**Background**
Contract sprayers treat small, wet or steep fields where tractors sink or crush the crop. They need an agricultural spraying drone that flies programmed routes, follows the terrain, notices obstacles and is carried from field to field on a pickup. Crews of two refill it and change its batteries many times a day, wearing gloves.

**Goals**
- Carry 50 litres (50 kg) of spray liquid.
- Weigh 46 kg empty, with batteries.
- Give a total thrust of at least 1.5 times the take-off weight.
- Hover fully laden, and spraying, for at least 6 minutes on one charge.
- Deliver up to 20 L/min, metered in flight.
- Change the drop size in flight between about 100 and 350 µm, without changing parts.
- Let the crew change batteries, pack the aircraft for the road, and separate the spraying equipment from the flying part for washing, all without tools.

**Constraints**
- In flight, at most 3.2 m square over everything that turns.
- Packed for the road, at most 1.4 m wide, to lie across a pickup bed.
- Supply of 48 V, to suit the crews' chargers.
- Hard landings, fully laden, at three times the weight, shared by all the feet.
- Rain, dust, wash water and crop chemicals, every working day.
- 8,000 aircraft a year.
- Factory cost of about 5,000 US dollars, batteries included.

The choice of processes and suppliers is open.

## Design

**What fifty litres asks of the rotors**

The target take-off mass is 96 kg. My pieces add up to an estimated 53 kg, plus 1.5 kg of wiring, so I size for 104 kg, or 1,020 N. Thrust of 1.5 times that is 1,530 N.

Large, slow rotors save power. In a square of 3.2 m, four rotors could be 1.6 m across and sweep 8.0 m². Six in a ring could be only 1.09 m and sweep 5.6 m², with two more motors and controllers to pay for. I choose four of 1,397 mm on a 1,470 mm square. They sweep 6.1 m² and pass each other with 73 mm between the tips. The price is that the aircraft can't survive the loss of a motor. The crew must keep people off its route and a strip round it, whose width is still to be worked out, and the flight computer must hold it to that route.

In a laden hover each rotor lifts 255 N. At a figure of merit of 0.72 that takes 2.9 kW, or 14.5 N m at about 1,930 rpm; the direct-drive motor is rated at 17 N m. At 2,500 rpm I expect 425 N for about 24 N m, against a peak of 26. A gearbox would allow a smaller motor, but add wear. Two 6004 bearings carry each shaft, and 425 N of axial load is small beside their static rating of about 5 kN.

**Blades that fold and teeter**

Each pair of blades rocks on a 10 mm pin, which keeps uneven lift from bending the shaft. Each blade also swings on a 10 mm shoulder screw, so that it can be laid along its arm. At full speed a blade pulls an estimated 8.5 kN; two shear planes of 78.5 mm² see 54 MPa. The moulded root sees 8.5 kN / 298 mm² = 29 MPa beside its hole; notch and fatigue are still to be worked out.

Laid-up carbon blades don't fit the cost at 64,000 a year, so I mould them in glass-filled PPS. The root is 10 mm thick and would void in one shot. A core of at most 2.8 mm is moulded first, then the skin round it.

**Packing 2.87 m into 1.4 m**

Arms that drop about a horizontal hinge are simple, but 632 mm of arm lies beyond the fold and its axis is only 530 mm above the feet. So the arms swing sideways about vertical pins: 135° at the front and 117° at the rear. They then lie parallel, with 111 mm between axes, and a lined cradle on each holds its neighbour. The rear blades' tips reach about 620 mm from the centreline, so the packed width is about 1.24 m.

Full thrust bends an arm at the frame with 425 N × 0.733 m = 312 N m. The inner tube is ground there to 50.5 mm, with a 47.6 mm bore. Its section modulus of 2,660 mm³ gives 117 MPa, against a yield of about 275 MPa for 6061-T6. Fatigue, also at the hinge's screw holes, must be worked out before release. Carbon tubes of the same section would save about 0.75 kg an aircraft; I keep aluminium for its cost.

**Keeping an open arm rigid**

A lever opposite the hinge pin hooks over an eccentric pin, set for 4 kN of draw, and rests 3° past dead centre. A red catch then bars its tail. If the lever takes half of the bending at the fold, its share is 2.2 kN in hover and 3.6 kN at full thrust. A draw of 3 kN would exceed this share in hover but not at full thrust, where the joint's lower edge could open slightly. At 4 kN it should stay shut, but the lever is harder to close. That needs a test.

**A frame that is a box only with its covers on**

Yawing loads one diagonal of rotors and twists the frame. Two cast crossbeams hold the arms in sockets 82 mm deep, and extruded side beams join them. A tub is easy to cast and wire, but soft in twist. Its cover is therefore structural: eight M5 screws clamp bare metal to posts along the tub's walls. The aircraft must not fly without its covers. Each says so in print on its top, and a paint line across every screw shows the crew before flight whether one is missing or loose.

**The tank goes round the batteries**

A 50-litre tank no larger than the frame's 234 × 592 mm plan would be 360 mm high and push the batteries up by almost 190 mm. I make it 960 mm wide instead, with a saddle into which both packs drop. It is blow-moulded in HDPE, 2.2 mm thick, which suits the chemicals and the volume.

Rails on the tank carry the legs and the flying part. Two toggle buckles with safety pins hold the two parts together. About 60 kg hangs on them: at full thrust 590 N × 1.67 = 985 N, or about 490 N each, against a rating of 1,600 N.

The plate that a buckle hooks onto needs ribs: a plain 2 mm hook would see 490 N × 9.6 mm / 12.7 mm³ = 370 MPa, which bends mild steel. Two ribs stand above the hook, on a foot that leans on the rail 18 mm above it. The screws, 13 mm below the hook, then hold 490 N × 11.6 mm / 31 mm = 183 N. The plate sees 183 N × 13 mm / 18.7 mm³ = 127 MPa, against a yield of 355 MPa for S355 steel. It would yield at about 1,370 N, before the buckle reaches its rating. The first lot needs a pull test.

**Metering and making the drops**

Two roller pumps squeeze a 12 mm tube, so the liquid touches no gears, and the motor's turns meter the dose. At about 20 ml a turn, 550 rpm gives 11 L/min each. The carrier needs 2 N m, which is 115 W; a 130 W motor drives it through 15:1.

Fixed nozzles tie drop size to flow. I use two spinning discs of 80 mm under the rear motors. At 16,000 rpm the rim runs at 67 m/s, and throwing 4 L/min takes 0.18 N m, the motor's rating. At 11 L/min the same torque allows about 5,900 rpm, so high flow means coarse drops.

**Power, cables and hoses**

Two packs of 13 cells, 48 V and 20 Ah, hold 1.92 kWh. Copper bars in each crossbeam feed the controllers through AWG6 wire inside the arms. Rubber bungs grip the wires on both sides of each fold, and the spray hoses share the rear arms. The controllers sit on the arms in finned cases, in the rotors' wash. Two radars, two cameras and the flight computer live in the nose. Foam gaskets, squeezed from 1.5 to 1 mm, close the electrical housings.

The batteries' M4 screws, tightened to 1.5 N m, pull about 1.9 kN each. On the plastic ends alone that is about 64 MPa, and PC-ABS yields at about 55, so a steel sleeve in each hole takes the pull.

**Processes at 8,000 a year**

Crossbeams, their covers and finned cases are die-cast A380, drafted and machined only at seats and holes. The small, solid parts that carry rotor and landing loads are forged 6061. Side beams, rails, motor mounts and battery cases are sawn extrusions; arms and legs are sawn tube. Most housings and the grips are moulded in glass-filled nylon, with draft and thin walls. Motors' active parts, bearings, cells, buckles, hoses, sensors and screws are bought.

**Assembly and service**

The tank gets its rails, legs, pumps and hoses. The frame is built separately with arms, motors and nose, then buckled on. Spray stalks, controllers, propellers and batteries follow. A pump's cover lifts off its shaft for a new tube, and a pack lifts out after a quarter turn of its latch.

**Check against the brief**

- 50 litres: met, up to the tank's deck: about 34.4 litres within 280 mm of the middle, 16 beyond.
- 46 kg empty: missed, at an estimated 54 kg with wiring. Aluminium arms are part of the cause. Will the buyer take 54 kg, or pay for a lighter one? Carbon arms save only 0.75 kg.
- Thrust of 1.5 times the weight: 1,700 / 1,020 = 1.67 expected; to be tested.
- Six minutes' hover: 13.3 kW for lift (88% efficient drives) and 0.9 kW for spraying give 8 minutes, or 6.5 to 80% discharge, with the packs' sag and ageing still to be included; to be tested.
- 20 L/min: 22 expected; to be tested.
- Drop size: to be tested. Full disc speed ends at 8 L/min in all; will the buyer accept that, or pay for stronger motors?
- Batteries without tools: met, by a quarter-turn latch.
- Packing without tools: done by hand, if gloves can close a lever at 4 kN; that force has to be calculated.
- Separation without tools: partly missed. The tank and pumps come off by hand, but the spray discs are bolted to the rear arms and stay with the flying part. Each needs a quick-release pin below the friction joint that steadies its stalk, a cable plug and a hose led outside the arm. How that hose passes the fold and the controller has still to be worked out.
- 3.2 m square: met, at 2.87 m.
- 1.4 m packed: met, at about 1.24 m.
- 48 V: met, at 13 × 3.7 V = 48.1 V nominal; the crews must confirm that their chargers suit 54.6 V when full.
- Hard landing: the legs reach about 150 MPa at 765 N a foot, before the notch at their bolt holes, which has to be added; the whole load path is to be tested.
- Rain, dust and chemicals: to be tested. The blackened steel screws would rust and need a zinc-flake coating.
- 8,000 a year: the moulded, cast, forged and extruded parts suit it.
- Cost: not costed yet; that needs a priced parts list. Moulded blades, aluminium tubes, castings and extrusions serve it.

**Still to change**

The model that follows doesn't have the stalks' quick-release pins, cable plugs and outside hoses yet, nor the screws' zinc-flake coating. They hold up delivery.

design.py (build123d, millimetres) builds the pieces and their assembly, and ends with product, the parts list, where each made piece names the folder of its shop programs. Its other words: bodies: what moves as one, the first standing still; joins: how the copies of a body hold; joints: a tree, each at 0 in the pose drawn; stops: copies that meet at the end of a range; couples: gears, screws, belts and cables; followers: pushed along until they touch; order: each copy with the way it comes from, and how far; show: about six seconds of the product at work; bends: pressed aside as the other moves; carries: the load of its use; yearly: how many are made in a year; spec: the ratings, loads, sizes and flows of such a product; drives: what moves each axis; tools: tool points with their payload; balances: it walks, flies, swims or balances; harnesses: wires and cables with their ends, holds and runs, cut to length. Part 1 of 5:

FILE: design.py
"""Four-rotor crop sprayer, 50 litres: folding flight platform on a buckled sprayer module. x right, y forward, z up."""
import math
from collections import namedtuple
from functools import cache, partial

from build123d import *


# A hole starts at `at` and runs along `way`; depth is its length at full size. kind: "plain", "sink", "tap" or "ream".
Bore = namedtuple("Bore", "at way d depth kind", defaults=["plain"])
PITCH = {2.5: 0.45, 3: 0.5, 4: 0.7, 5: 0.8, 6: 1, 8: 1.25, 10: 1, 12: 1.75, 16: 1.5}  # M10 and M16 are fine threads
COUNTERSINK = 13.44  # ISO 10642, M6
RIGHT, LEFT, FORE, AFT, UP, DOWN = (1, 0, 0), (-1, 0, 0), (0, 1, 0), (0, -1, 0), (0, 0, 1), (0, 0, -1)
SIDES = (1, -1)


def sin(degrees):
    return math.sin(math.radians(degrees))


def cos(degrees):
    return math.cos(math.radians(degrees))


def tan(degrees):
    return math.tan(math.radians(degrees))


def around(radius, count, start=0):
    return [(radius * cos(start + 360 * k / count), radius * sin(start + 360 * k / count)) for k in range(count)]


def corners(x, y):
    return [(x, y), (-x, y), (-x, -y), (x, -y)]


# ---- Layout
MOTOR_SPACING = 1470
PROPELLER_D = 1397
ARM_ANGLE = 36  # from the x axis, in plan
ARM_Z = 530
DRAFT = 1
PIN_DRAFT = 0.6
FORGE_DRAFT, PRESS_DRAFT = 3, 1.3  # dropped; pressed, with ejectors
CAST_DRAFT, CORE_DRAFT, CAST_STOCK = 1.3, 1, 0.5
SEAL_THICK, SEAL_GAP, SEAL_WIDE = 1.5, 1, 3  # the self-adhesive foam gaskets of the electrics, squeezed by a third

# ---- Arm. Its own frame: origin where the motor's axis meets the tube's, x outward, z up.
ARM_D, ROOT_WALL, ARM_WALL = 50.8, 1.6, 1.2
SOCKET_D, LIP_D, LIP_LONG = 51.1, 47, 5  # a hinge's socket leaves the raw tube a bond line of 0.15
ROOT_D, ROOT_SOCKET_D, ROOT_GROUND = 50.5, 50.56, 94  # the inner arm's end is ground to fit the crossbeam, and set in sealant
CLOCK_AT, CLOCK_PAD = 12.5, 31  # the screw that sets the arm's roll: behind the socket's mouth, and its head from the axis
ARM_ROOT, ARM_MOUTH, ARM_FOLD, ARM_TIP = 815, 733, 590, 42  # from the motor: tube's inner end, socket's mouth, hinge's face, tube's outer end
FRONT_FOLD = 135
REAR_FOLD = 180 + 2 * ARM_ANGLE - FRONT_FOLD  # the folded arms lie parallel
HINGE_LONG, HINGE_LIP, HINGE_D, SLEEVE_DRAFT = 80, 5, 60.8, 2.2
HINGE_PIN_X, HINGE_SHOULDER, KNUCKLE_R = 42.5, 31, 11
PIN_D, PIN_GRIP, BUSH_D = 10, 62, 12
PIN_GROOVE = -PIN_GRIP - 0.2
FORK_GAP, EYE_WIDE, EYE_GAP = 46.1, 44, 28  # between the outer lugs; over and between the inner lugs
LOCK_X, LOCK_Z, LOCK_PIN_D, LOCK_WIDE, LEVER_THICK = -43, 14, 8, 26, 10
LEVER_OPEN, CATCH_OPEN = 44.6, 66.3
# The lock pin is an eccentric. It is turned until the lever draws the faces together with 4 kN, and locked by its nut
ECCENTRIC, OVER_CENTRE, LOCK_CHEEK, LOCK_JOURNAL, LOCK_SHANK, LOCK_CAM, LOCK_TIP, LOCK_HEAD = 0.8, 1.5, 12.4, 10, 6, 5.4, -21.5, (14, 5, 5)
LOCK_AXIS_X, CHEEK_X, LOCK_THREAD = LOCK_X - OVER_CENTRE + ECCENTRIC, -34, -10.5
THROAT_D, THROAT_TOP = 7.938, LOCK_PIN_D / 2 + OVER_CENTRE
THROAT_X, LEVER_HOLE = 2 * LOCK_Z + (LOCK_PIN_D - THROAT_D) / 2, Bore((0, 0, LEVER_THICK / 2), DOWN, LOCK_PIN_D + 0.03, 11, "ream")
HINGE_SCREW_Z = 56
HINGE_SCREWS = [Bore((0, s * 31.6, HINGE_SCREW_Z), (0, -s, 0), 5, 9, "tap") for s in SIDES]
LOCK_HOLE = Bore((LOCK_X, 14, LOCK_Z), AFT, LOCK_PIN_D, 29, "ream")
INNER_HINGE_HOLES = [Bore((HINGE_PIN_X, PIN_GRIP / 2, 0), AFT, PIN_D, PIN_GRIP + 1, "ream"), LOCK_HOLE, *HINGE_SCREWS]
OUTER_HINGE_HOLES = [Bore((HINGE_PIN_X, EYE_WIDE / 2, 0), AFT, BUSH_D, EYE_WIDE + 1, "ream"), Bore((LOCK_AXIS_X, LOCK_CHEEK, LOCK_Z), AFT, LOCK_JOURNAL, 8, "ream"),
                     Bore((LOCK_AXIS_X, -LOCK_CHEEK, LOCK_Z), FORE, LOCK_SHANK + 0.03, 8, "ream"), *HINGE_SCREWS]
CATCH_X, RING_AT, RING_LONG, CATCH_LONG = 37, HINGE_LONG + 0.5, 12, 30
BLADE_GAP, CATCH_GAP, STALK_GAP = 0.8, 0.45, 0.8  # fitted heights of the friction springs; lock nuts set the last two
FLANGE_THICK, FLANGE_BOLTS, FLANGE_EAR_X, FLANGE_EAR = 10, 26, 39.5, 10
FLANGE_HOLES = [Bore((s * FLANGE_BOLTS, FLANGE_BOLTS, FLANGE_THICK), DOWN, 5.5, 11) for s in SIDES]
FLANGE_PINCH = [Bore((FLANGE_EAR_X, FLANGE_EAR, FLANGE_THICK / 2), AFT, 5.5, 11), Bore((-FLANGE_EAR_X, FLANGE_EAR, FLANGE_THICK / 2), AFT, 5, 12, "tap")]
MOUNT_HALF, MOUNT_LOW, MOUNT_TOP, MOUNT_DECK, MOUNT_WINDOW = 28.7, -33, 66, 6, 42
MOTOR_BOLTS, MOTOR_SPIGOT = corners(16, 38), 70
FORK_BOLTS, CAP_BOLTS = corners(14, 21), [(21.5, -26), (-21.5, -26)]
CROSS_BOLT_X = (30, -30)
MOUNT_MOTOR_HOLES = [Bore((x, y, MOUNT_TOP - MOUNT_DECK), UP, 5.5, 7) for x, y in MOTOR_BOLTS]
MOUNT_HOLES = [*[Bore((x, s * MOUNT_HALF, 0), (0, -s, 0), 5.3, 5) for x in CROSS_BOLT_X for s in SIDES], *MOUNT_MOTOR_HOLES, *[Bore((x, y, MOUNT_LOW), UP, 4, 10.5, "tap") for x, y in FORK_BOLTS],
               *[Bore((ARM_TIP, y, z), LEFT, 4, 10, "tap") for y, z in CAP_BOLTS]]
END_CAP_DEEP = 14
FORK_BASE, FORK_SLOT, FORK_EAR, FORK_LONG, FORK_PIVOT, FORK_LOW = 5, 22, 4, 44, -22, -34
FORK_SCREW_HOLES = [Bore((x, y, -FORK_BASE), UP, 4.5, 6) for x, y in FORK_BOLTS]
FORK_PIVOT_HOLE = Bore((0, FORK_SLOT / 2 + FORK_EAR, FORK_PIVOT), AFT, 6.2, 31)
HOLDER_X, HOLDER_THICK, LINING, CRADLE_MOUTH = -66, 14, 3.5, 69  # the mouth in degrees to each side: 3.4 narrower than the arm
FOLDED_GAP = 2 * (MOTOR_SPACING / 2 - ARM_FOLD * sin(ARM_ANGLE) - HINGE_PIN_X * cos(ARM_ANGLE)) * sin(FRONT_FOLD - ARM_ANGLE - 90)
HOLDER_PINCH = Bore((-36, 7, 0), AFT, 4.5, 15)
ESC_X, ESC_LONG, ESC_WIDE, ESC_DECK, ESC_ROOF, ESC_TOP = -182, 160, 78, 29.5, 48, 60
ESC_BOLTS, ESC_BOARD_BOLTS, ESC_SKIN = corners(72, 31.5), corners(59.5, 30.5), ESC_ROOF + 2.4
ESC_BOARD, BOARD_THICK, ESC_PAD, PAD_THICK = (128, 70), 1.6, 1.2, 1.5  # the thermal pad is squeezed by a fifth
ESC_WIRE_X, AUX_WIRE_X, LAMP_X, LED_X = -50, -7, -65, -61  # from the controller's middle
BUNG_X, ROOT_BUNG_X, BUNG_GRIP, BUNG_WIRES, BUNG_HOSE = ESC_X + ESC_WIRE_X - 55, 32 - ARM_ROOT, 14.6, (0, -8), (-13, 4)
POWER_HOLES, POWER_HOLE_D = [(ESC_WIRE_X, 6), (ESC_WIRE_X, -6)], 5
BULLET_D, BULLET_WIDE, BULLET_LONG = 8, 10, 14  # sockets for the bullet plugs of supply and phases
PHASE_PAD_X, PHASE_Y, PHASE_Z, PHASE_HOLE = 58, (-16, 0, 16), ESC_ROOF - ESC_PAD - BOARD_THICK - BULLET_WIDE / 2, 12
ESC_CASE_HOLES = [*[Bore((x, y, ESC_DECK), UP, 4, 11.5, "tap") for x, y in ESC_BOLTS], *[Bore((x, y, ESC_ROOF - ESC_PAD), UP, 3, 7.5, "tap") for x, y in ESC_BOARD_BOLTS],
                  *[Bore((ESC_LONG / 2, y, PHASE_Z), LEFT, PHASE_HOLE, 5) for y in PHASE_Y], Bore((LED_X, 0, ESC_SKIN), DOWN, 6, 4)]
# The spray hose runs inside a rear arm, from port to port; in a front arm the ports are plugged
PORT_D, RISERS = 24, [(ESC_WIRE_X, 28), (AUX_WIRE_X, 20)]
INLET_PORT, OUTLET_PORT = [Bore((x, ARM_D / 2 * sin(a), -ARM_D / 2 * cos(a)), (0, -sin(a), cos(a)), PORT_D, 6) for x, a in ((-696, 90), (-87.3, 50))]
INNER_ARM_HOLES = [*[Bore((-ARM_FOLD - HINGE_SCREW_Z, 0, s * ARM_D / 2), (0, 0, -s), 5.3, 3) for s in SIDES], INLET_PORT, Bore((-ARM_MOUTH - CLOCK_AT, ARM_D / 2, 0), AFT, 5.1, 3)]
OUTER_ARM_HOLES = [*[Bore((HINGE_SCREW_Z - ARM_FOLD, 0, s * ARM_D / 2), (0, 0, -s), 5.3, 3) for s in SIDES], *[Bore((x, s * ARM_D / 2, 0), (0, -s, 0), 5.3, 3) for x in CROSS_BOLT_X for s in SIDES],
                   *[Bore((ESC_X + x, 0, ARM_D / 2), DOWN, d, 7) for x, d in RISERS], OUTLET_PORT]
LINER_HOLES = [Bore((s * (ARM_D / 2 - ARM_WALL), 0, x), (-s, 0, 0), 5.5, 6) for x in CROSS_BOLT_X for s in SIDES]
ESC_PAD_X, ESC_PAD_SIZE, BOARD_CORNER = 25, (60, 66), 4

# ---- Centre frame. Heights from the arms' axes; the front crossbeam is described, the rear one is the same turned round.
FRAME_HALF, FRAME_LOW, FRAME_TOP, FRAME_FLOOR = 97.5, -42, 31, -39
BEAM_IN, BEAM_OUT = 148, 296  # y of a crossbeam's inner and outer face
BEAM_PLAN = [(96.5, BEAM_IN, 6), (96.5, 229, 6), (49, BEAM_OUT - 1, 6)]
SOCKET_AT = (MOTOR_SPACING / 2 - ARM_MOUTH * cos(ARM_ANGLE), MOTOR_SPACING / 2 - ARM_MOUTH * sin(ARM_ANGLE))
SOCKETS = [Plane((s * SOCKET_AT[0], SOCKET_AT[1], 0), x_dir=(-sin(ARM_ANGLE), s * cos(ARM_ANGLE), 0), z_dir=(s * cos(ARM_ANGLE), sin(ARM_ANGLE), 0)) for s in SIDES]
SOCKET_OUTSIDE, SOCKET_FLANGE, SOCKET_PAD, GUSSET, GUSSET_ENDS = 57, (63.4, 6.8), -77.6, 3.4, (-36, 41.5)
SIDE_BOLTS = [(y, z) for y in (155, 198) for z in (-35.5, 24.5)]
NOSE_BOLTS = [(x, z) for x in (-35.5, 35.5) for z in (-28, 10)]
COVER_POSTS = [(-62, 155), (62, 155), (-22.5, 288), (22.5, 288)]
COVER_BOLTS = [*COVER_POSTS, *[(s * 88.5, y + 7.5) for s in SIDES for y, _ in SIDE_BOLTS[::2]]]
SOCKET_BOLTS, BUS_BOARD_Y, BUS_BOARD_BOLTS = [(x, y) for x in (-30, 30) for y in (164, 220)], 264, [(-31, 0), (31, 0)]
DUCT_Y, DUCT_Z, COAX_AT, NOSE_WAY_Z, DOWEL_AT = 179, -6, (217, 8), 4, (56, 202)
COAX_HOLES = [Bore((s * 96.3, *COAX_AT), (-s, 0, 0), 10, 6) for s in SIDES]
CLOCK_HOLES = [Bore(tuple(p.from_local_coords((s * CLOCK_PAD, 0, -CLOCK_AT))), tuple(p.x_dir * -s), 5, 9, "tap") for s, p in zip(SIDES, SOCKETS)]
CROSSBEAM_SOCKET_HOLES = [Bore((x, y, FRAME_LOW), UP, 4.5, 4) for x, y in SOCKET_BOLTS]
CROSSBEAM_CORED = [*[Bore((s * FRAME_HALF, y, z), (-s, 0, 0), 5, 18, "tap") for s in SIDES for y, z in SIDE_BOLTS], *[Bore((x, y, FRAME_TOP), DOWN, 5, 9, "tap") for x, y in COVER_BOLTS]]
CROSSBEAM_HOLES = [*CROSSBEAM_CORED, *[Bore(tuple(p.from_local_coords(at)), tuple(-p.z_dir), 5, 9, "tap") for p in SOCKETS for at in corners(FLANGE_BOLTS, FLANGE_BOLTS)],
                   *[Bore((x, BEAM_OUT, z), AFT, 5, 9, "tap") for x, z in NOSE_BOLTS], *[Bore((x, BUS_BOARD_Y + y, FRAME_FLOOR + 6), DOWN, 3, 10.5, "tap") for x, y in BUS_BOARD_BOLTS],
                   *[Bore((s * FRAME_HALF, DUCT_Y, DUCT_Z), (-s, 0, 0), 24, 16) for s in SIDES], *COAX_HOLES,
                   Bore((0, BEAM_OUT, NOSE_WAY_Z), AFT, 24, 7), Bore((*DOWEL_AT, FRAME_LOW), UP, 6.3, 4), *CROSSBEAM_SOCKET_HOLES, *CLOCK_HOLES]
SIDE_END, SIDE_FLANGE, SIDE_CROWN, CROWN_LOW, CROWN_TOP = 206, FRAME_HALF + 4, 117, -27, 16
HANDLE_BOLTS, DUCT_BOLTS = [(y, 23.5) for y in (-137, -119, 119, 137)], [(-75, -34.5), (75, -34.5)]
ANTENNA_X, ANTENNA_Y, ANTENNA_HIGH, ANTENNA_EARS, BRACKET_LONG = 151, 178, 110, 22, 56
BRACKET_BOLTS = [(-18, -15), (18, -15)]
HANDLE_FOOT, DUCT_BOSS = 4.6, 4
BUCKLE_Z, BUCKLE_BOLTS, BUCKLE_REACH, BUCKLE_OPEN, KEEPER_BOLTS = -30, (15, 39), 36, 95, [(13, -11), (13, 11)]
BUCKLE_SHEET, BUCKLE_PIVOT, BAIL_PIVOT, BUCKLE_LOCK, BUCKLE_HALF, PIN_OUT = 2, (0, 12.4), (-10, 11.6), (-27, 15.8), 13, 4.5
# Extrusions are drawn along their own z, which lies along -y in the product.
SIDE_BEAM_HOLES = [*[Bore((SIDE_FLANGE, z, s * y), LEFT, 5.5, 5) for s in SIDES for y, z in SIDE_BOLTS], *[Bore((SIDE_FLANGE, z, y), LEFT, 4, 6, "tap") for y, z in HANDLE_BOLTS + DUCT_BOLTS],
                   *[Bore((SIDE_CROWN, z, s * ANTENNA_Y + y), LEFT, 4, 8, "tap") for s in SIDES for y, z in BRACKET_BOLTS], *[Bore((SIDE_CROWN, BUCKLE_Z + z, 0), LEFT, 5, 8, "tap") for z in BUCKLE_BOLTS]]
BRACKET_HOLES = [*[Bore((SIDE_CROWN + 3, z, y), LEFT, 4.5, 4) for y, z in BRACKET_BOLTS], *[Bore((ANTENNA_X, CROWN_TOP, s * ANTENNA_EARS), AFT, 3, 5, "tap") for s in SIDES],
                 Bore((ANTENNA_X, CROWN_TOP, 0), AFT, 12, 4)]
COVER_THICK, LATCH_Y, LATCH_Z, LATCH_THICK = 2.5, 213, 40.2, 5.5
COVER_CROWN = [(76, 239, 5), (46, 279, 8), (-46, 279, 8), (-76, 239, 5)]
LATCH_HOLE = Bore((0, LATCH_Y, LATCH_Z), DOWN, 4, 11, "tap")
BEAM_COVER_HOLES = [*[Bore((x, y, FRAME_TOP + COVER_THICK), DOWN, 5.5, 3) for x, y in COVER_BOLTS], LATCH_HOLE]
BUS_BARS, BUS_THICK, BUS_HOLES = [(201, 0), (226, -20)], 3.04, (-40, -20, 20, 40)  # y and z of the plus and the minus bar
BUS_BAR, BUS_BOARD = (98, 18), (72, 36)
PACK_SOCKET_Y, PACK_SOCKET, TOWER = 172, (78, 34), (11, 25, 21)  # each contact lies deep in an insulating tower
WAY_GASKET = (24, 36, 2)

# ---- Batteries, 13S 20 Ah. Heights from the floor; the plug points to +y.
BATTERY, BATTERY_Y, BATTERY_LOW, CASE_LOW, CASE_TOP, HEAD_TOP, GRIP_HIGH = (180, 139), 71.5, 324, 336, ARM_Z + FRAME_TOP, 618, 24
BATTERY_BOLTS, GRIP_X, PLUG_WIDE, PLUG_TOP, BLADE_X = corners(83, 62.5), 68, 84, 604, 18
CASE_WALL, CELLS, CELL_TOP = 2, (152, 126.8), 544
BATTERY_SLEEVE_D = 6  # steel sleeves take the screws' pull through the plastic rims
BATTERY_CASE_HOLES = [Bore((x, y, z), way, 4, 11, "tap") for z, way in ((CASE_LOW, UP), (CASE_TOP, DOWN)) for x, y in BATTERY_BOLTS]

# ---- Nose, in the product's frame
NOSE_LOW, NOSE_RIM, NOSE_FRONT, NOSE_WALL = 455, 555, 480, 2.5
NOSE_PLAN = [(47, BEAM_OUT + 0.5, 4), (75, 336, 24), (70, NOSE_FRONT - 0.5, 8)]
HOOD_ROWS = [(0, 0, 0), (14, 2, 6), (27, 8, 26), (37, 19, 62)]  # height over the rim, how far the sides and the front are drawn in
HOOD_BOLTS, HOOD_EAR = [(s * x, y) for s in SIDES for x, y in ((81, 362), (78, 450))], 3.2
NOSE_BOARD_Z = NOSE_LOW + 12
HUB_Y, HUB_BOARD, HUB_BOLTS = 352, (116, 50), corners(53, 20)
FLIGHT_Y, FLIGHT_BOARD, FLIGHT_BOLTS = 416, (96, 60), corners(43, 25)
DAMPER_HIGH, RADIO_X, RADIO_SIZE = 10, 32, (30, 40, 14)
RADIO_BOLTS = [(RADIO_X, s * 13) for s in SIDES]
COMPUTER_HOLES = [Bore((x, y, 7.2), DOWN, 3.2, 8) for x, y in FLIGHT_BOLTS]
RADAR_Z, CAMERA_Z, RADOME_BOLTS, SENSOR_BOLT = 524, 476, (-51, 51), 13
SENSOR_SEATS = {"radar": Plane((0, NOSE_FRONT, RADAR_Z), x_dir=LEFT, z_dir=FORE), "front camera": Plane((0, NOSE_FRONT, CAMERA_Z), x_dir=LEFT, z_dir=FORE),
                "down camera": Plane((36, 463, NOSE_LOW), x_dir=LEFT, z_dir=DOWN), "terrain radar": Plane((0, 314, NOSE_LOW), x_dir=LEFT, z_dir=DOWN)}

# ---- Motor, 136 x 27 outrunner. Heights from the mount's deck
STATOR_D, STATOR_BORE, STATOR_Z, STATOR_HIGH, SLOTS, POLES = 136, 100, 16, 27, 36, 42
MOTOR_D, YOKE_BORE, MAGNET_BORE = 148, 142, 137
SHAFT_D, BEARING_D, BEARING_WIDE, BEARING_SEAT = 20, 42, 12, 41.98  # 6004: pressed into N7; the shaft slides in and is bonded under preload
BEARING_Z, HUB_TOP, COVER_Z = (9, 33), 47.5, 7
SPACER_D, SPACER_WALL, SPACER_LONG = 41.275, 2.4, BEARING_Z[1] - BEARING_Z[0] - BEARING_WIDE
BELL_LOW, BELL_RIM, BELL_TOP = 45, 49, 58
HEAD_BOLTS = corners(22, 12)
BEARING_COVER_BOLTS, COOLING_BOLTS = around(26.5, 3, 30), around(57.5, 3)
LEAD_R, LEAD_PITCH = 60, 13
# Rain and wash water leave every pocket of the base's cup by holes that fall outward, to below the cooling cover; they are wide, so that dried spray doesn't block them
BASE_R, WEEP_D, WEEP_DEEP, WEEP_Z, WEEP_FALL, WEEP_ANGLES = 53.5, 9, 8.5, 7, 8, (15, 46, 81)
MOTOR_DRAINS = [Bore((BASE_R * x, BASE_R * y, WEEP_Z), (-x * cos(WEEP_FALL), -y * cos(WEEP_FALL), sin(WEEP_FALL)), WEEP_D, WEEP_DEEP) for a in WEEP_ANGLES for x, y in corners(cos(a), sin(a))]
MOTOR_BASE_HOLES = [*[Bore((x, y, 0), UP, 5, 10, "tap") for x, y in MOTOR_BOLTS], *[Bore((x, y, COVER_Z), UP, 3, 7, "tap") for x, y in BEARING_COVER_BOLTS],
                    *[Bore((x, y, 5), DOWN, 3, 6.5, "tap") for x, y in COOLING_BOLTS], *MOTOR_DRAINS]
BELL_HOLES = [Bore((x, y, BELL_TOP), DOWN, 6, 12, "tap") for x, y in HEAD_BOLTS]
SHAFT_HEAD_D, SHAFT_BORE = 28, Bore((0, 0, 5), UP, 13, 51)  # blind, to keep the rain out

# ---- Rotor head and blades
YOKE_BASE, YOKE_LONG, TEETER_Z, TEETER = 7, 60, 29.5, 10  # the pin's height is from the bell's top
CLAMP_LOW, CLAMP_TOP, BLADE_R, BLADE_GRIP = -17, 17, 52, 30
ROOT_R, ROOT_THICK, BLADE_WASHER, BLADE_SPRING, BLADE_SWING = 20, 10, 1, 1.15, 91
SLOT_LOW = -ROOT_THICK / 2 - BLADE_WASHER
SLOT_TOP = -SLOT_LOW + BLADE_GAP
YOKE_SCREW_HOLES = [Bore((x, y, YOKE_BASE), DOWN, 6.6, 7, "sink") for x, y in HEAD_BOLTS]
YOKE_PIN_HOLE = Bore((0, PIN_GRIP / 2, TEETER_Z), AFT, PIN_D, PIN_GRIP + 1, "ream")
CLAMP_HOLES = [Bore((0, EYE_WIDE / 2, 0), AFT, BUSH_D, EYE_WIDE + 1, "ream"), *[Bore((s * BLADE_R, 0, CLAMP_TOP), DOWN, 10, BLADE_GRIP + 1, "ream") for s in SIDES]]
BOLT_RECESS = 17
# Blade sections: distance from the bolt, leading edge, chord, pitch angle, thickness, edge thickness, camber, height of the chord
# Thick, nose-heavy and little cambered: they twist under 0.5 degrees at 2500 rpm, and flutter lies above 3100
BLADE_ROWS = [(23, 19, 38, 0, 9.6, 9.2, 0, -4.7), (45, 19.5, 42, 3, 9.6, 6.5, 0.2, -4.2), (75, 23, 61, 11, 9.4, 3, 0.4, -1.6), (110, 28, 86, 17, 9.2, 1.4, 0.6, 2), (155, 32, 100, 19, 9, 1.1, 0.8, 5.5),
              (220, 31, 97, 16.5, 8.5, 1, 0.8, 10), (300, 28, 88, 13.5, 7.8, 1, 0.7, 15), (390, 24, 77, 11.5, 6.9, 1, 0.6, 21), (480, 20, 66, 10.2, 5.8, 1, 0.5, 27), (560, 15, 55, 9.2, 4.6, 1, 0.4, 33),
              (615, 9, 44, 8.6, 3.4, 1, 0.3, 37), (PROPELLER_D / 2 - BLADE_R, -4, 26, 8.2, 2, 1, 0.2, 39)]
# A blade is moulded in two shots, so that no wall is thick enough to void: a thin core, then the skin round it
CORE_R, CORE_THICK, PIP, GATE_FLAT = 16, 2.8, 2.5, 0.3
CORE_ROWS = [(23, 15, 30, 0, 2.4, 2, 0, -1.1), (45, 15.5, 34, 3, 2.8, 2, 0.2, -1.5), (75, 19, 42, 11, 2.8, 1.8, 0.5, -0.1), (110, 24, 52, 17, 2.8, 1.8, 0.6, 3), (155, 27, 59, 19, 2.8, 1.8, 0.7, 6.4),
             (220, 27, 55, 16, 2.8, 1.8, 0.7, 10.9), (300, 23, 45, 13, 2.5, 1.7, 0.5, 16), (390, 19, 34, 11, 2.2, 1.6, 0.3, 21.9), (480, 13, 20, 9.5, 1.8, 1.5, 0.1, 27.9)]
AEROFOIL = [(0, 0), (0.03, 0.52), (0.12, 0.9), (0.28, 1), (0.5, 0.76), (0.75, 0.35), (1, 0)]  # shares of the chord and of the thickness

# ---- Tank, in the product's frame
TANK_WALL, TANK_EDGE, TANK_PARTING, TANK_DRAFT = 2.2, 12, 272, 2
TANK_HALF, TANK_DEEP = 480, 184  # half its width
SUMP_Z, BELLY_Z, SADDLE_Z, DECK_Z, SHOULDER_Z, NECK_Z = 150, 208, 318, 374, 436, 396
TANK_FRONT = [(135, SUMP_Z, 20), (158, BELLY_Z, 16), (215, BELLY_Z, 200), (520, 236), (520, DECK_Z), (264, DECK_Z, 16), (210, SHOULDER_Z, 22), (104, SHOULDER_Z, 16), (98, SADDLE_Z, 8)]
TANK_PLAN = [(280, -TANK_DEEP, 120), (TANK_HALF, -105, 60), (TANK_HALF, 105, 60), (280, TANK_DEEP, 120)]
FILLER_X, NECK_D, FILLER_D, CAP_D, CAP_ROOF, CAP_RIM = 368, 160, 128, 186, 2.5, -18  # the roof's underside and the rim, from the neck's top
CAP_GASKET, OUTLET_GASKET, LEVEL_GASKET = (140, 158, 3), (35, 50, 3), (19.2, 29, 3)  # bore, outside, thickness; rubber squeezed to 2.5, foam to 2
CAP_LEAD, CAP_LUGS, THREAD_Z, THREAD_HIGH = 7.5, 4, -9, 2.5  # the neck's thread
BLOW_PIN_D, VALVE_BOSS, VALVE_LOW, VALVE_D = 16, 6.6, 0.7, 33
INSERT_D, INSERT_FLANGE = 12, 1
TANK_BOLT_X, TANK_BOLT_Y = 136, (-135, -45, 45, 135)
OUTLET_Y, OUTLET_D, OUTLET_EARS, BOWL_D, BOWL_DEEP, BARB_X, BARB_TIP = -138, 34, 36, 40, 58, 10.5, 44
DRAIN_HOLE = Bore((0, 0, -BOWL_DEEP), UP, 12, 15, "tap")
LEVEL_Y, LEVEL_EARS, LEVEL_HOLE = -155, 24, 20
SPRAY_HUB_Z, SPRAY_HUB_EARS, SPRAY_BOARD, SPRAY_BOLTS, SPRAY_BOARD_Z = 196, 55, (84, 54), corners(37, 22), 10
STRAP_Z, STRAP_BOLT_X, HOSE_X, HOSE_D = 292, 36, 72, 17
PUMP_X, PUMP_Y, PUMP_LID = 70, 15, 1.9
PUMP_Z = SUMP_Z - INSERT_FLANGE - PUMP_LID
PUMP_BOLTS = [(0, -55), (40, 62), (-40, 62)]
HUB_SEAT, STRAP_SEAT = [Plane((0, abs(z - TANK_PARTING) * tan(TANK_DRAFT) - TANK_DEEP, z), x_dir=RIGHT, z_dir=(0, -cos(TANK_DRAFT), math.copysign(sin(TANK_DRAFT), z - TANK_PARTING)))
                        for z in (SPRAY_HUB_Z, STRAP_Z)]
INSERT_HOLES = [Bore(at, way, INSERT_D, 4) for at, way in [
    *[((s * TANK_BOLT_X, y, SHOULDER_Z), DOWN) for s in SIDES for y in TANK_BOLT_Y], *[((s * LEVEL_EARS, LEVEL_Y, SADDLE_Z), DOWN) for s in SIDES],
    *[((s * PUMP_X + x, PUMP_Y + y, SUMP_Z), UP) for s in SIDES for x, y in PUMP_BOLTS], *[((s * OUTLET_EARS, OUTLET_Y, SUMP_Z), UP) for s in SIDES],
    *[(tuple(seat.from_local_coords((s * x, 0))), tuple(-seat.z_dir)) for seat, x in ((HUB_SEAT, SPRAY_HUB_EARS), (STRAP_SEAT, STRAP_BOLT_X)) for s in SIDES]]]
TANK_HOLES = [*INSERT_HOLES, Bore((0, LEVEL_Y, SADDLE_Z), DOWN, LEVEL_HOLE, 4), Bore((0, OUTLET_Y, SUMP_Z), UP, 25, 4), Bore((TANK_HALF, 0, TANK_PARTING), LEFT, BLOW_PIN_D, 4)]

# ---- Leg frame. A leg head is drawn with y up and z outward from the rails' ends.
RAIL_END, RAIL_LOW, RAIL_TOP = 195, SHOULDER_Z + INSERT_FLANGE, ARM_Z + FRAME_LOW
RAIL_PORTS = [(109.5, RAIL_LOW + 4.5), (109.5, RAIL_TOP - 9.5)]
KEEPER_Z = ARM_Z + BUCKLE_Z - BUCKLE_REACH
RAIL_HOLES = [*[Bore((x, z, s * RAIL_END), (0, 0, -s), 5, 13, "tap") for s in SIDES for x, z in RAIL_PORTS], *[Bore((TANK_BOLT_X, RAIL_LOW + 3, y), AFT, 6, 4) for y in TANK_BOLT_Y],
              *[Bore((SIDE_CROWN, KEEPER_Z - down, y), LEFT, 5, 8, "tap") for down, y in KEEPER_BOLTS]]
LEG_D, LEG_WALL, LEG_TOP, LEG_FOOT, FOOT_R = 28.575, 1.5, (77, 478, 23), (245, 0, 300 - RAIL_END), 18
LEG_WAYS = [Vector(s * (LEG_FOOT[0] - LEG_TOP[0]), -LEG_TOP[1], LEG_FOOT[2] - LEG_TOP[2]).normalized() for s in SIDES]
LEG_SEATS = [Plane((s * LEG_TOP[0], *LEG_TOP[1:]), x_dir=Vector(UP).cross(way), z_dir=way) for s, way in zip(SIDES, LEG_WAYS)]
LEG_RAKE = math.degrees(math.asin(LEG_WAYS[0].Z))
CROSSBAR_D, CROSSBAR_Z, TEE_LEG_BOLT, TEE_BAR_BOLT, TEE_THICK = 22.225, 183, 17, 33, 18
FOOT_AT, TEE_AT = [(z - LEG_TOP[1]) / LEG_WAYS[0].Y for z in (FOOT_R, CROSSBAR_Z)]  # along the leg
LEG_LONG = FOOT_AT + 5
CROSSBAR_X, TEE_Y = LEG_TOP[0] + TEE_AT * LEG_WAYS[0].X, RAIL_END + LEG_TOP[2] + TEE_AT * LEG_WAYS[0].Z
CROSSBAR_END = TEE_Y - 18
LEG_BOLT_HOLES = [Bore((0, LEG_D / 2, along), AFT, 6.4, 30) for along in (17, 62)]
LEG_HOLES = [*LEG_BOLT_HOLES, Bore((LEG_D / 2, 0, TEE_AT - TEE_LEG_BOLT), LEFT, 4.3, 30)]
CROSSBAR_HOLES = [Bore((CROSSBAR_D / 2, 0, s * (TEE_Y - TEE_BAR_BOLT)), LEFT, 4.3, 24) for s in SIDES]
LEG_SPLAY = math.degrees(math.atan2(LEG_WAYS[0].X, -LEG_WAYS[0].Y))
CROSSBAR_HOLES += [Bore((CROSSBAR_D / 2 * sin(LEG_SPLAY), CROSSBAR_D / 2 * cos(LEG_SPLAY), 0), (-sin(LEG_SPLAY), -cos(LEG_SPLAY), 0), 4.5, 24)]
HEAD_PLATE, HEAD_POST, HEAD_LOW, COUPLING_AT, COUPLING_EAR = 3.5, 10, 408, (56, 426), 19
LEG_HEAD_HOLES = [*[Bore(tuple(seat.from_local_coords((0, -LEG_D / 2 + 0.4, h.at[2]))), tuple(-seat.y_dir), 6, 14, "tap") for seat in LEG_SEATS for h in LEG_BOLT_HOLES],
                  *[Bore((s * x, z, HEAD_POST), DOWN, 5.5, 11) for s in SIDES for x, z in RAIL_PORTS], Bore((-DOWEL_AT[0], RAIL_TOP - 1, DOWEL_AT[1] - RAIL_END), AFT, 6, 11, "ream"),
                  *[Bore((s * COUPLING_AT[0], COUPLING_AT[1] + COUPLING_EAR, 8), DOWN, 5, 10, "tap") for s in SIDES]]

# ---- Pump: origin on the carrier's axis in the housing's top
MODULE, PINION_TEETH, CLUSTER_TEETH, WHEEL_TEETH, BACKLASH = 1, 17, 51, 85, 0.16
CLUSTER_Y = MODULE * (PINION_TEETH + WHEEL_TEETH) / 2
PINION_Y = CLUSTER_Y + MODULE * (PINION_TEETH + CLUSTER_TEETH) / 2
PINION_Z, PINION_WIDE = -17, 6
GEAR_FLOOR, PARTITION, CHAMBER_LOW, TRACK_R = -18, -21, -54, 42
TUBE_Z, TUBE_R, TUBE_BORE = (PARTITION + CHAMBER_LOW) / 2, TRACK_R - HOSE_D / 2, 12  # 20 ml a turn, 11 L/min at 550 rpm
ROLLER_D, ROLLER_LONG, CARRIER_HALF = 16, 24.6, 15.5
ROLLERS = around(TRACK_R - 4.1 - ROLLER_D / 2, 3)  # the tube's two walls are squeezed by 18%
PUMP_COVER_BOLTS, PUMP_MOTOR_BOLTS = [(0, -43.5), (35, 33.5), (-35, 33.5)], [(-15, PINION_Y), (15, PINION_Y)]
PUMP_BEARING_Z, PUMP_BEARING_SEAT = (-16.5, CHAMBER_LOW - 5), 15.97  # 688, pressed into bored seats
PIN_SEAT, CLUSTER_PIN_Z = 5.94, -27.3  # ISO 8734 pins of 6, pressed in and shut in at both ends
CLUSTER_BUSH_D, CLUSTER_BUSH_LONG, CLUSTER_BUSH_Z = 9, 12, -14  # sintered bush 6 x 9 x 12, pressed into a bored seat down to its shoulder
CLUSTER_SEAT = CLUSTER_BUSH_D - 0.1
WHEEL_FLATS, WHEEL_SEAT, CARRIER_FLAT = 5.5, -11.45, 4.2  # across the wheel's two flats, where they end, and the carrier's flat from the axis
VALVE_Y, VALVE_LONG = -60, 28  # in the product's frame
SPRAY_PLUGS, HUB_ROOF, HUB_FACE, HUB_MOUTH = corners(18, 15), 10, 12, 19
NEEDLE_D, NEEDLE_LONG = 10, 9  # HK 0609
ROLLER_BORE = Bore((0, 0, ROLLER_LONG / 2), DOWN, NEEDLE_D - 0.1, ROLLER_LONG + 1)

# ---- Spray stalk: origin on its pivot, z up along the tube
STALK_CANT, STALK_FOLD = 12, 98
STALK_TOP, STALK_END, FEED_Z, DISC_Z, DISC_D = -30, -220, -268, -288, 80
STALK_BOLT_Z, STALK_WIRE_Z = (-70, -206), -100
STALK_HOLES = [*[Bore((0, LEG_D / 2, z), AFT, 4.3, 30) for z in STALK_BOLT_Z], Bore((0, LEG_D / 2, STALK_WIRE_Z), AFT, 14, 5)]
ATOMIZER_BOLT = Bore((0, 17.3, STALK_BOLT_Z[1]), AFT, 4.3, 36)
FEED_EARS, SPINNER_BOLTS, SPINNER_D, SPINNER_LONG = 30.5, [(0, -10), (0, 10)], 42, 40
FEED_HOLE, ELBOW_AT = Bore((0, 31, FEED_Z - 7.5), AFT, 10, 8, "tap"), (0, 44, FEED_Z + 16)

CORNER_NAMES = ["front right", "front left", "rear left", "rear right"]
ROTOR_ANGLES, ROTOR_LEANS = (48, 190, 107, 218), (1.5, 7, 7.5, 6)


# ---- Features that the pieces share

def outline(*points):
    """A flat face through corners (x, y) or (x, y, radius)."""
    spots, ends, edges = [Vector(*p[:2]) for p in points], [], []
    for k, point in enumerate(points):
        here = spots[k]
        back, on = (spots[k - 1] - here).normalized(), (spots[(k + 1) % len(spots)] - here).normalized()
        radius, half = point[2] if len(point) > 2 else 0, back.get_angle(on) / 2
        reach = radius / tan(half)
        crown = here + (back + on).normalized() * (radius / sin(half) - radius) if radius else None
        ends.append((here + back * reach, crown, here + on * reach))
    for k, (start, crown, end) in enumerate(ends):
        if (start - ends[k - 1][2]).length > 1e-6:
            edges.append(Edge.make_line(ends[k - 1][2], start))
        if crown is not None:
            edges.append(Edge.make_three_point_arc(start, crown, end))
    face = Face(Wire(edges))
    return face if face.normal_at().Z > 0 else outline(*points[::-1])


def mirrored(*half):
    """The corners of the right half, followed by those of the left."""
    return [*half, *[(-p[0], *p[1:]) for p in half[::-1] if p[0]]]


def inset(points, by):
    """The corners of an anticlockwise outline, moved inward."""
    spots, out = [Vector(*p[:2]) for p in points], []
    for k, point in enumerate(points):
        a, b = (spots[k] - spots[k - 1]).normalized(), (spots[(k + 1) % len(spots)] - spots[k]).normalized()
        moved = spots[k] + Vector(-a.Y - b.Y, a.X + b.X) * (by / (1 + a.dot(b)))
        out.append((moved.X, moved.Y, max(point[2] - math.copysign(1, a.cross(b).Z) * by, 1) if len(point) > 2 and point[2] else 0))
    return out


def rect(wide, long, radius=0, at=(0, 0)):
    return outline(*[(at[0] + x, at[1] + y, radius) for x, y in corners(wide / 2, long / 2)])


def disc(d, at=(0, 0)):
    return Face(Wire.make_circle(d / 2, Plane((*at, 0))))


def hexagon(flats):
    return outline(*around(flats / 2 / cos(30), 6))


def prism(shape, start, end, draft=0, edge=0, on=Plane.XY):
    """The shape extruded from height start to height end; it narrows by draft, and its far edge is rounded."""
    high = abs(end - start)
    solid = Solid.extrude_taper(shape, (0, 0, high), draft) if draft else Solid.extrude(shape, (0, 0, high))
    if edge:
        solid = solid.fillet(edge, solid.faces().sort_by(Axis.Z)[-1].edges())
    if end < start:
        solid = solid.mirror(Plane.XY)
    return solid.moved(on.location * Pos(0, 0, start))


def parted(shape, low, parting, high, draft=DRAFT, edge=0, on=Plane.XY):
    """The shape at its parting plane, drafted to both sides."""
    return prism(shape, parting, high, draft, edge, on).fuse(prism(shape, parting, low, draft, edge, on))


def waisted(d, half, at=(0, 0)):
    """A hole of two core pins that meet at z = 0."""
    mouth = d / 2 + half * tan(PIN_DRAFT)
    return turned((0, -half), (mouth, -half), (d / 2, 0), (mouth, half), (0, half), on=Plane((*at, 0)))


def turned(*profile, on=Plane.XY):
    """Revolved from corners (radius, z) or (radius, z, rounding)."""
    return Solid.revolve(outline(*profile).moved(Plane.XZ.location), 360, Axis.Z).moved(on.location)


def block(x0, x1, y0, y1, z0, z1):
    return Solid.make_box(abs(x1 - x0), abs(y1 - y0), abs(z1 - z0), Plane((min(x0, x1), min(y0, y1), min(z0, z1))))


def spun(solid, count, start=0):
    return [solid.rotate(Axis.Z, start + 360 * k / count) for k in range(count)]


def join(*solids):
    add(list(solids))


def cut(*solids):
    add(list(solids), mode=Mode.SUBTRACT)


def keep(solid):
    add(solid, mode=Mode.INTERSECT)


def drill(holes):
    """Drilled, tapped and reamed holes, each with the drill's point; the tap drill goes two pitches past the thread."""
    tools = []
    for at, way, d, depth, kind in holes:
        core, end = {"ream": (d, depth + 0.95), "tap": (d - PITCH.get(d, 0), depth + 2 * PITCH.get(d, 0))}.get(kind, (d, depth))
        mouth = [(COUNTERSINK / 2 + 1, -1), (d / 2, (COUNTERSINK - d) / 2)] if kind == "sink" else [(d / 2, -1)]
        step = [(d / 2, depth), (core / 2, depth)] if core < d else []
        tools.append(turned((0, -1), *mouth, *step, (core / 2, end), (0, end + 0.3 * core), on=Plane(at, z_dir=way)))
    if tools:
        cut(*tools)


def core_pins(holes):
    """The pins that cast tapped holes undersize."""
    return [prism(disc(d - PITCH[d] - 0.25), -1, depth, 1.5, on=Plane(at, z_dir=way)) for at, way, d, depth, _ in holes]


def tube(d, wall, start, end, holes=(), on=Plane.XY):
    with BuildPart() as piece:
        with BuildSketch(on.offset(start)):
            Circle(d / 2)
            Circle(d / 2 - wall, mode=Mode.SUBTRACT)
        extrude(amount=end - start)
        drill(holes)
    return piece.part


def frame_seal(edge, opening):
    """A foam gasket, drawn free, and so into the faces that squeeze it."""
    with BuildPart() as seal:
        join(prism(Face(edge.outer_wire(), [opening.outer_wire()]), 0, SEAL_THICK))
    return seal.part


# ---- Standard parts

def ring(bore, d, thick):
    return tube(d, (d - bore) / 2, 0, thick)


@cache
def cap_screw(m, long):
    """ISO 4762."""
    head, key = {2.5: (4.5, 2), 3: (5.5, 2.5), 4: (7, 3), 5: (8.5, 4), 6: (10, 5)}[m]
    with BuildPart() as screw:
        join(turned((0, -long), (0.39 * m, -long), (m / 2, 0.11 * m - long), (m / 2, 0), (head / 2, 0), (head / 2, 0.9 * m), (0.45 * head, m), (0, m)))
        cut(prism(hexagon(key), 0.45 * m, m))
    return screw.part


@cache
def button_screw(m, long):
    """ISO 7380."""
    head, key, high = {3: (5.7, 2, 1.65), 4: (7.6, 2.5, 2.2), 5: (9.5, 3, 2.75), 6: (10.5, 4, 3.3)}[m]
    with BuildPart() as screw:
        join(turned((0, -long), (0.39 * m, -long), (m / 2, 0.11 * m - long), (m / 2, 0), (head / 2, 0), (head / 2, 0.15 * high), (0.45 * head, 0.4 * high), (0.62 * key, high), (0, high)))
        cut(prism(hexagon(key), 0.4 * high, high))
    return screw.part


def sunk_screw(m, long):
    """ISO 10642."""
    with BuildPart() as screw:
        join(turned((0, -long), (0.39 * m, -long), (m / 2, 0.11 * m - long), (m / 2, -0.62 * m), (1.12 * m, 0), (0, 0)))
        cut(prism(hexagon(2 * m / 3), -0.4 * m, 0))
    return screw.part


@cache
def tapping_screw(d, long):
    with BuildPart() as screw:
        join(turned((0, -long), (0.1 * d, -long), (d / 2, 0.8 * d - long), (d / 2, 0), (0.95 * d, 0), (0.95 * d, 0.48 * d), (0.62 * d, 0.83 * d), (0, 0.83 * d)))
        cut(prism(rect(d, d / 5), 0.38 * d, d), prism(rect(d / 5, d), 0.38 * d, d))
    return screw.part


@cache
def lock_nut(m):
    """ISO 10511."""
    flats, metal, high = {4: (7, 3.2, 5), 5: (8, 4.7, 6.2), 6: (10, 5.2, 7), 8: (13, 6.8, 9.2)}[m]
    with BuildPart() as nut:
        join(prism(hexagon(flats), 0, metal), prism(disc(0.94 * flats), metal, high, 18))
        Hole(m / 2)
    return nut.part


def dowel(d, long):
    """ISO 2338."""
    with BuildPart() as pin:
        join(prism(disc(d), 0, long))
        chamfer(pin.edges().filter_by(GeomType.CIRCLE), d / 10)
    return pin.part


def pin_clip(groove):
    """DIN 6799."""
    with BuildPart() as clip:
        join(ring(groove, 2 * groove, 1))
        cut(block(0, 2 * groove, -0.425 * groove, 0.425 * groove, 0, 1))
    return clip.part


def plain_washer(m):
    """ISO 7089."""
    return ring(1.05 * m, 2 * m, m / 5)


def heat_set_insert(m, long):
    return tube(m + 1, 0.5, -long, 0)


def standard(code):
    """The part that a code such as "ISO4762 M5x16" names."""
    kind, sizes = code.split()
    make = {"ISO4762": cap_screw, "ISO7380": button_screw, "ISO10642": sunk_screw, "TAPPING": tapping_screw, "ISO10511": lock_nut, "ISO2338": dowel, "DIN6799": pin_clip, "ISO7089": plain_washer,
            "INSERT": heat_set_insert}
    return make[kind](*[float(size) for size in sizes.lstrip("M").split("x")])


def make_motor_bearing_inner():
    return ring(SHAFT_D, 27, BEARING_WIDE)


def make_motor_bearing_outer():
    return ring(27.5, BEARING_D, BEARING_WIDE)


def make_pump_bearing_inner():
    return ring(8, 10.6, 5)


def make_pump_bearing_outer():
    return ring(11, 16, 5)


def make_lip_seal():
    with BuildPart() as seal:
        join(turned((8, 0), (8, 4), (4.6, 4), (3.9, 1), (4.6, 0.4), (5.6, 0.4), (5.6, 2.8), (6.8, 2.8), (6.8, 0)))
    return seal.part


def make_blade_washer():
    return ring(10.2, 36, BLADE_WASHER)


def make_blade_spring():
    return disc_spring(20, 10.2, 0.5, BLADE_SPRING)


def make_needle_bearing():
    return ring(6.03, NEEDLE_D, NEEDLE_LONG)


def make_roller_pin():
    return dowel(6, 30)


def make_battery_sleeve():
    return ring(4.3, BATTERY_SLEEVE_D, 3)


def make_bush():
    """Flanged composite bush 10 x 12 x 9."""
    with BuildPart() as bush:
        join(turned((5, -8), (5.8, -8), (6, -7.4), (6, 0), (9, 0), (9, 1), (5, 1, 0.9)))
    return bush.part


def disc_spring(d, bore, thick, free):
    """DIN 2093, drawn unloaded, and so into the piece that it presses."""
    with BuildPart() as spring:
        join(turned((d / 2, 0), (d / 2, thick), (bore / 2, free), (bore / 2, free - thick)))
    return spring.part

def shoulder_screw(d, long, m, thread_long, head, high, key):
    neck, neck_long = 0.38 * m, 1.2 + m / 5
    with BuildPart() as screw:
        join(turned((0, -thread_long), (0.42 * m, -thread_long), (m / 2, 0.08 * m - thread_long), (m / 2, -neck_long), (neck, -neck_long), (neck, 0), (d / 2 - 0.01, 0), (d / 2 - 0.01, long),
                    (head / 2, long), (head / 2, long + 0.9 * high), (head / 2 - 0.1 * high, long + high), (0, long + high)))
        cut(prism(hexagon(key), long + high / 2, long + high))
    return screw.part


def grommet(hole, bore):
    """For a wall of 3, whose outside is z = 0."""
    r = hole / 2
    with BuildPart() as piece:
        join(turned((bore / 2, -4.5), (r, -4.5), (r + 0.7, -3.4), (r + 0.7, -3), (r, -3), (r, 0), (r + 1.5, 0), (r + 1.5, 1.2, 0.6), (bore / 2, 1.2, 0.6 if bore else 0)))
    return piece.part


def tube_grommet(d, hole, blind=False):
    """As it lies in the wall of a tube that runs along x under it."""
    r, axis = d / 2, Plane((0, 0, -d / 2), x_dir=DOWN, z_dir=RIGHT)
    with BuildPart() as piece:
        for wide, top, thick in ((hole + 3, r + 1.2, 1.2), (hole, r + 0.6, 2.8), (hole + 1.2, r - 1.6, 1)):
            join(prism(disc(wide), -r, 2) & tube(2 * top, thick, -hole, hole, on=axis))
        if not blind:
            Hole(hole / 2 - 1.5)
    return piece.part


def make_circlip():
    """DIN 471, for a shaft of 20."""
    with BuildPart() as clip:
        with BuildSketch():
            with Locations((0, 0.5)):
                Circle(11.6)
            with Locations((-3.8, -9), (3.8, -9)):
                Rectangle(4, 9)
            Circle(13.5, mode=Mode.INTERSECT)
            Circle(9.5, mode=Mode.SUBTRACT)
            Rectangle(3.6, 15, align=(Align.CENTER, Align.MAX), mode=Mode.SUBTRACT)
            with Locations((-3.8, -10.9), (3.8, -10.9)):
                Circle(1, mode=Mode.SUBTRACT)
        extrude(amount=1.2)
    return clip.part


# ---- Centre frame

def crossbeam_posts(wall=0):
    """They stand against the walls inside, for the side beams' and the cover's screws."""
    plans = [*[rect(14 - wall, 20.6 - 2 * wall, 3, (s * (88.8 + wall / 2), y + 3.8)) for s in SIDES for y, _ in SIDE_BOLTS[::2]], *[rect(13.2 - 2 * wall, 11.6 - 2 * wall, 3, at) for at in COVER_POSTS]]
    return [prism(plan, FRAME_FLOOR - 1 - wall, FRAME_TOP, CAST_DRAFT) for plan in plans]


def crossbeam_grooves():
    """They core the cover's posts out from below."""
    return [prism(rect(7, 14, 2.5, (x, y + math.copysign(4, y - 200))), FRAME_LOW, FRAME_TOP - 15, CAST_DRAFT) for x, y in COVER_POSTS]


def crossbeam_pockets(side):
    """They core the side beams' posts out between the screws."""
    edge = [(-3, -30, 2), (5.5, -30, 2), (5.5, -38.5, 2), (10.5, -38.5, 2), (9.5, 16, 2), (-2, 16, 2)]
    return [prism(outline(*[(y + along, z, r) for along, z, r in edge]), side * (FRAME_HALF + 1), side * 86, 3, on=Plane.YZ) for y, _ in SIDE_BOLTS[::2]]


def socket_level(plane):
    """x runs out along the arm, z up."""
    return Plane(plane.origin, x_dir=plane.z_dir).location


def socket_cores(more=0):
    """One comes from below and one from above. They leave half shells where the thrust presses the arm: over it at the mouth, under it at the root"""
    r, middle = ROOT_SOCKET_D / 2 - CAST_STOCK + more, SOCKET_PAD / 2
    cores = []
    for s, start, end in ((-1, middle, more - SOCKET_FLANGE[1] - 0.2), (1, SOCKET_PAD - more + 0.2, middle)):
        section = disc(2 * r) + outline(*mirrored((r, 0), (r + 45 * tan(CAST_DRAFT), s * 45)))
        cores.append(prism(section.face(), start - 2, end + 2, on=Plane.YZ) & prism(rect(end - start + 2.2, 60, at=((start + end) / 2, 0)), s * 44, -s * 30, CAST_DRAFT))
    return cores


def arm_socket(side):
    """Flange, half shells and gussets, in the socket's level frame."""
    (across, thick), r = SOCKET_FLANGE, SOCKET_OUTSIDE / 2
    lines = [[(-3, side * math.copysign(r, far)), (-18, side * math.copysign(r, far)), (-82, side * far)] for far in GUSSET_ENDS]
    slope = prism(outline((-85, FRAME_LOW + 1), (-76, FRAME_LOW + 1), (-2, -11), (-2, 11), (-76, FRAME_TOP - 1), (-85, FRAME_TOP - 1)), -60, 60, on=Plane.XZ)
    with BuildPart() as socket:
        join(prism(outline(*lines[0], *lines[1][::-1]), -2.5, 2.5), parted(rect(16, 7, at=(2 - CLOCK_AT, side * (CLOCK_PAD - 3.5))), -6, 0, 6, CAST_DRAFT))
        join(*[prism(disc(2 * r), -90, 0, on=Plane.YZ) & prism(rect(end - start, 80, at=((start + end) / 2, 0)), 0, s * 40, CAST_DRAFT)
               for s, start, end in ((1, SOCKET_PAD / 2 + 0.5, -2), (-1, -82, SOCKET_PAD / 2 - 0.5))])
        flange = outline((-thick, -across / 2, 0.8), (1.1, -across / 2, 4), (1.1, across / 2, 4), (-thick, across / 2, 0.8))
        join(parted(flange, -across / 2, 0, across / 2, CAST_DRAFT) & prism(rect(across + 0.4, across + 0.4, 7), -12, 3, on=Plane.YZ))
        join(parted(rect(5, GUSSET_ENDS[1] - GUSSET_ENDS[0], at=(SOCKET_PAD - 2.7, side * sum(GUSSET_ENDS) / 2)), FRAME_LOW, 0, FRAME_TOP, CAST_DRAFT))
        for line in lines:
            join(parted(outline(*[(x, y - GUSSET / 2) for x, y in line], *[(x, y + GUSSET / 2) for x, y in line[::-1]]), FRAME_LOW, 0, FRAME_TOP, CORE_DRAFT) & slope)
        cut(*socket_cores())
    return socket.part


@cache
def crossbeam_casting():
    """A tub for the battery socket and the bus, with a socket for an arm at each outer corner."""
    plan, sockets = mirrored(*BEAM_PLAN), [arm_socket(s) for s in SIDES]
    with BuildPart() as beam:
        join(parted(outline(*plan), FRAME_LOW, 0, FRAME_TOP, CAST_DRAFT))
        for x, _ in NOSE_BOLTS[::2]:  # pads for the nose
            join(parted(rect(14.6, 10, 1.5, (x, BEAM_OUT - 3.7)), FRAME_LOW, 0, FRAME_TOP, CAST_DRAFT))
        for s, socket, plane in zip(SIDES, sockets, SOCKETS):
            join(*[prism(rect(12, 71, 2, (y + 0.5, (FRAME_LOW + FRAME_TOP) / 2)), s * 91, s * (FRAME_HALF + CAST_STOCK), 3, on=Plane.YZ) for y, _ in SIDE_BOLTS[::2]])
            join(socket.moved(socket_level(plane)))
        nose_pads = [prism(rect(19, 8, 1.5, (x - math.copysign(3, x), BEAM_OUT - 2.6)), FRAME_FLOOR - 1, 18, CORE_DRAFT) for x, _ in NOSE_BOLTS[::2]]
        cut(prism(outline(*inset(plan, 3)), FRAME_TOP, FRAME_FLOOR, CAST_DRAFT, 1.2).cut(*crossbeam_posts(), *nose_pads))
        join(*[prism(disc(6.8, (x, BUS_BOARD_Y + y)), FRAME_FLOOR - 1, FRAME_FLOOR + 6, 3) for x, y in BUS_BOARD_BOLTS])
        cut(*crossbeam_grooves(), *core_pins(CROSSBEAM_CORED), *crossbeam_pockets(1), *crossbeam_pockets(-1))
    return beam.part


def make_crossbeam():
    deep, r = ARM_MOUTH - ARM_ROOT, ROOT_SOCKET_D / 2
    with BuildPart() as beam:
        add(crossbeam_casting())
        cut(*[block(s * FRAME_HALF, s * 110, 140, 210, -50, 50) for s in SIDES], block(-45, 45, BEAM_OUT, 305, -50, 50))
        for plane in SOCKETS:
            cut(turned((0, deep - LIP_LONG), (LIP_D / 2, deep - LIP_LONG), (LIP_D / 2, deep), (r, deep), (r, -0.6), (r + 0.6, 0), (50, 0), (50, 3), (0, 3), on=plane))
        drill(CROSSBEAM_HOLES)
    return beam.part


def side_beam_section():
    """A hat section: its crown is the duct for the body's harness, with two ribs for screws."""
    low, high = [BUCKLE_Z + z for z in BUCKLE_BOLTS]
    x, flange, crown = FRAME_HALF, SIDE_FLANGE, SIDE_CROWN
    return outline((x, FRAME_LOW, 0.5), (flange, FRAME_LOW, 0.5), (flange, CROWN_LOW, 1), (crown, CROWN_LOW, 2), (crown, CROWN_TOP, 2), (flange, CROWN_TOP, 1), (flange, FRAME_TOP, 0.5), (x, FRAME_TOP, 0.5),
                   (x, CROWN_TOP - 2.5, 1), (crown - 6, CROWN_TOP - 2.5, 1), (crown - 6, high - 4.5, 1), (crown - 3, high - 6, 1), (crown - 3, low + 6, 1), (crown - 6, low + 4.5, 1),
                   (crown - 6, low - 4.5, 1), (crown - 3, low - 6, 1), (crown - 3, CROWN_LOW + 2.5, 1), (x, CROWN_LOW + 2.5, 1))


def extrusion(section, start, end, holes):
    with BuildPart() as piece:
        join(prism(section, start, end))
        drill(holes)
    return piece.part


def make_side_beam():
    return extrusion(side_beam_section(), -SIDE_END, SIDE_END, SIDE_BEAM_HOLES)


def make_cable_duct():
    """Shuts the side beam's duct and guides both batteries. x along the beam, z toward the batteries."""
    high, middle, gap = FRAME_TOP - FRAME_LOW - 1, (FRAME_TOP + FRAME_LOW) / 2, FRAME_HALF - BATTERY[0] / 2 - 0.4
    end = BATTERY_Y + BATTERY[1] / 2 + 1.8
    with BuildPart() as duct:
        join(prism(rect(2 * end + 6, high, 2, (0, middle)), 0, COVER_THICK, DRAFT))
        join(*[prism(rect(2.8, high - 4, at=(x, middle)), 1, top, 0.5) for x, top in ((0, 20), (-end, 20), (end, 20), (-112, gap), (-30, gap), (30, gap), (112, gap))])
        cut(prism(outline((FRAME_TOP - 1, 3), (FRAME_TOP + 5, 25), (FRAME_TOP - 23, 25)), -160, 160, on=Plane.YZ))  # lead-in
        join(*[prism(disc(9, at), 1, DUCT_BOSS, 3) for at in DUCT_BOLTS])
        with Locations(*DUCT_BOLTS):
            Hole(2.25)
        with Locations(*HANDLE_BOLTS):  # room for the tips of the handle's screws
            Hole(2.5)
    return duct.part


def handle_outline():
    return mirrored((88, 68, 14), (110, 41, 10), (110, 32, 4), (146, 32, 4), (100, 86, 26))


def make_handle():
    with BuildPart() as handle:
        join(prism(outline(*handle_outline()), 0, 16, 2, 3), *[prism(rect(32, 19, 3, (s * 128, 26.6)), 0, HANDLE_FOOT, 2) for s in SIDES])
        cut(prism(outline(*inset(handle_outline(), 2.5)), 0, 13.5, 2))
        join(*[prism(rect(1.8, 14.5, at=(x, 77)), 14, 1, 0.5) for x in range(-75, 76, 25)])
        with Locations(*HANDLE_BOLTS):
            Hole(2.25)
    return handle.part


def antenna_bracket_section():
    x, top = SIDE_CROWN, CROWN_TOP
    return outline((x, -22, 0.5), (x + 3, -22, 1), (x + 3, top - 3, 3), (ANTENNA_X + 19, top - 3, 1), (ANTENNA_X + 19, top, 1), (x, top, 1))


def make_antenna_bracket():
    return extrusion(antenna_bracket_section(), -BRACKET_LONG / 2, BRACKET_LONG / 2, BRACKET_HOLES)


def make_antenna_post():
    with BuildPart() as post:
        join(prism(disc(34), 0, ANTENNA_HIGH, 0.7, 4), prism(rect(36, 54, 12), 0, 3, 2, 0.8))
        cut(prism(disc(29.6), 0, ANTENNA_HIGH - 2.2, 0.7, 1.8))
        with Locations((0, -ANTENNA_EARS), (0, ANTENNA_EARS)):
            Hole(1.7)
    return post.part


def make_antenna():
    with BuildPart() as antenna:
        join(turned((0, 3), (7.5, 3), (7.5, 0), (14.7, 0), (14.65, 6), (12.5, 6), (12.5, ANTENNA_HIGH - 2.3, 3), (0, ANTENNA_HIGH - 2.3)))
    return antenna.part


def socket_neck(play=0):
    return rect(*[size + 2 * (play - SEAL_WIDE) for size in PACK_SOCKET], 2, (0, PACK_SOCKET_Y))


def make_beam_gasket():
    return frame_seal(*[outline(*inset(mirrored(*BEAM_PLAN), by)) for by in (0.4, 0.4 + SEAL_WIDE)])


def make_socket_gasket():
    return frame_seal(rect(*PACK_SOCKET, 3, (0, PACK_SOCKET_Y)), socket_neck())


def make_way_gasket():
    return ring(*WAY_GASKET)
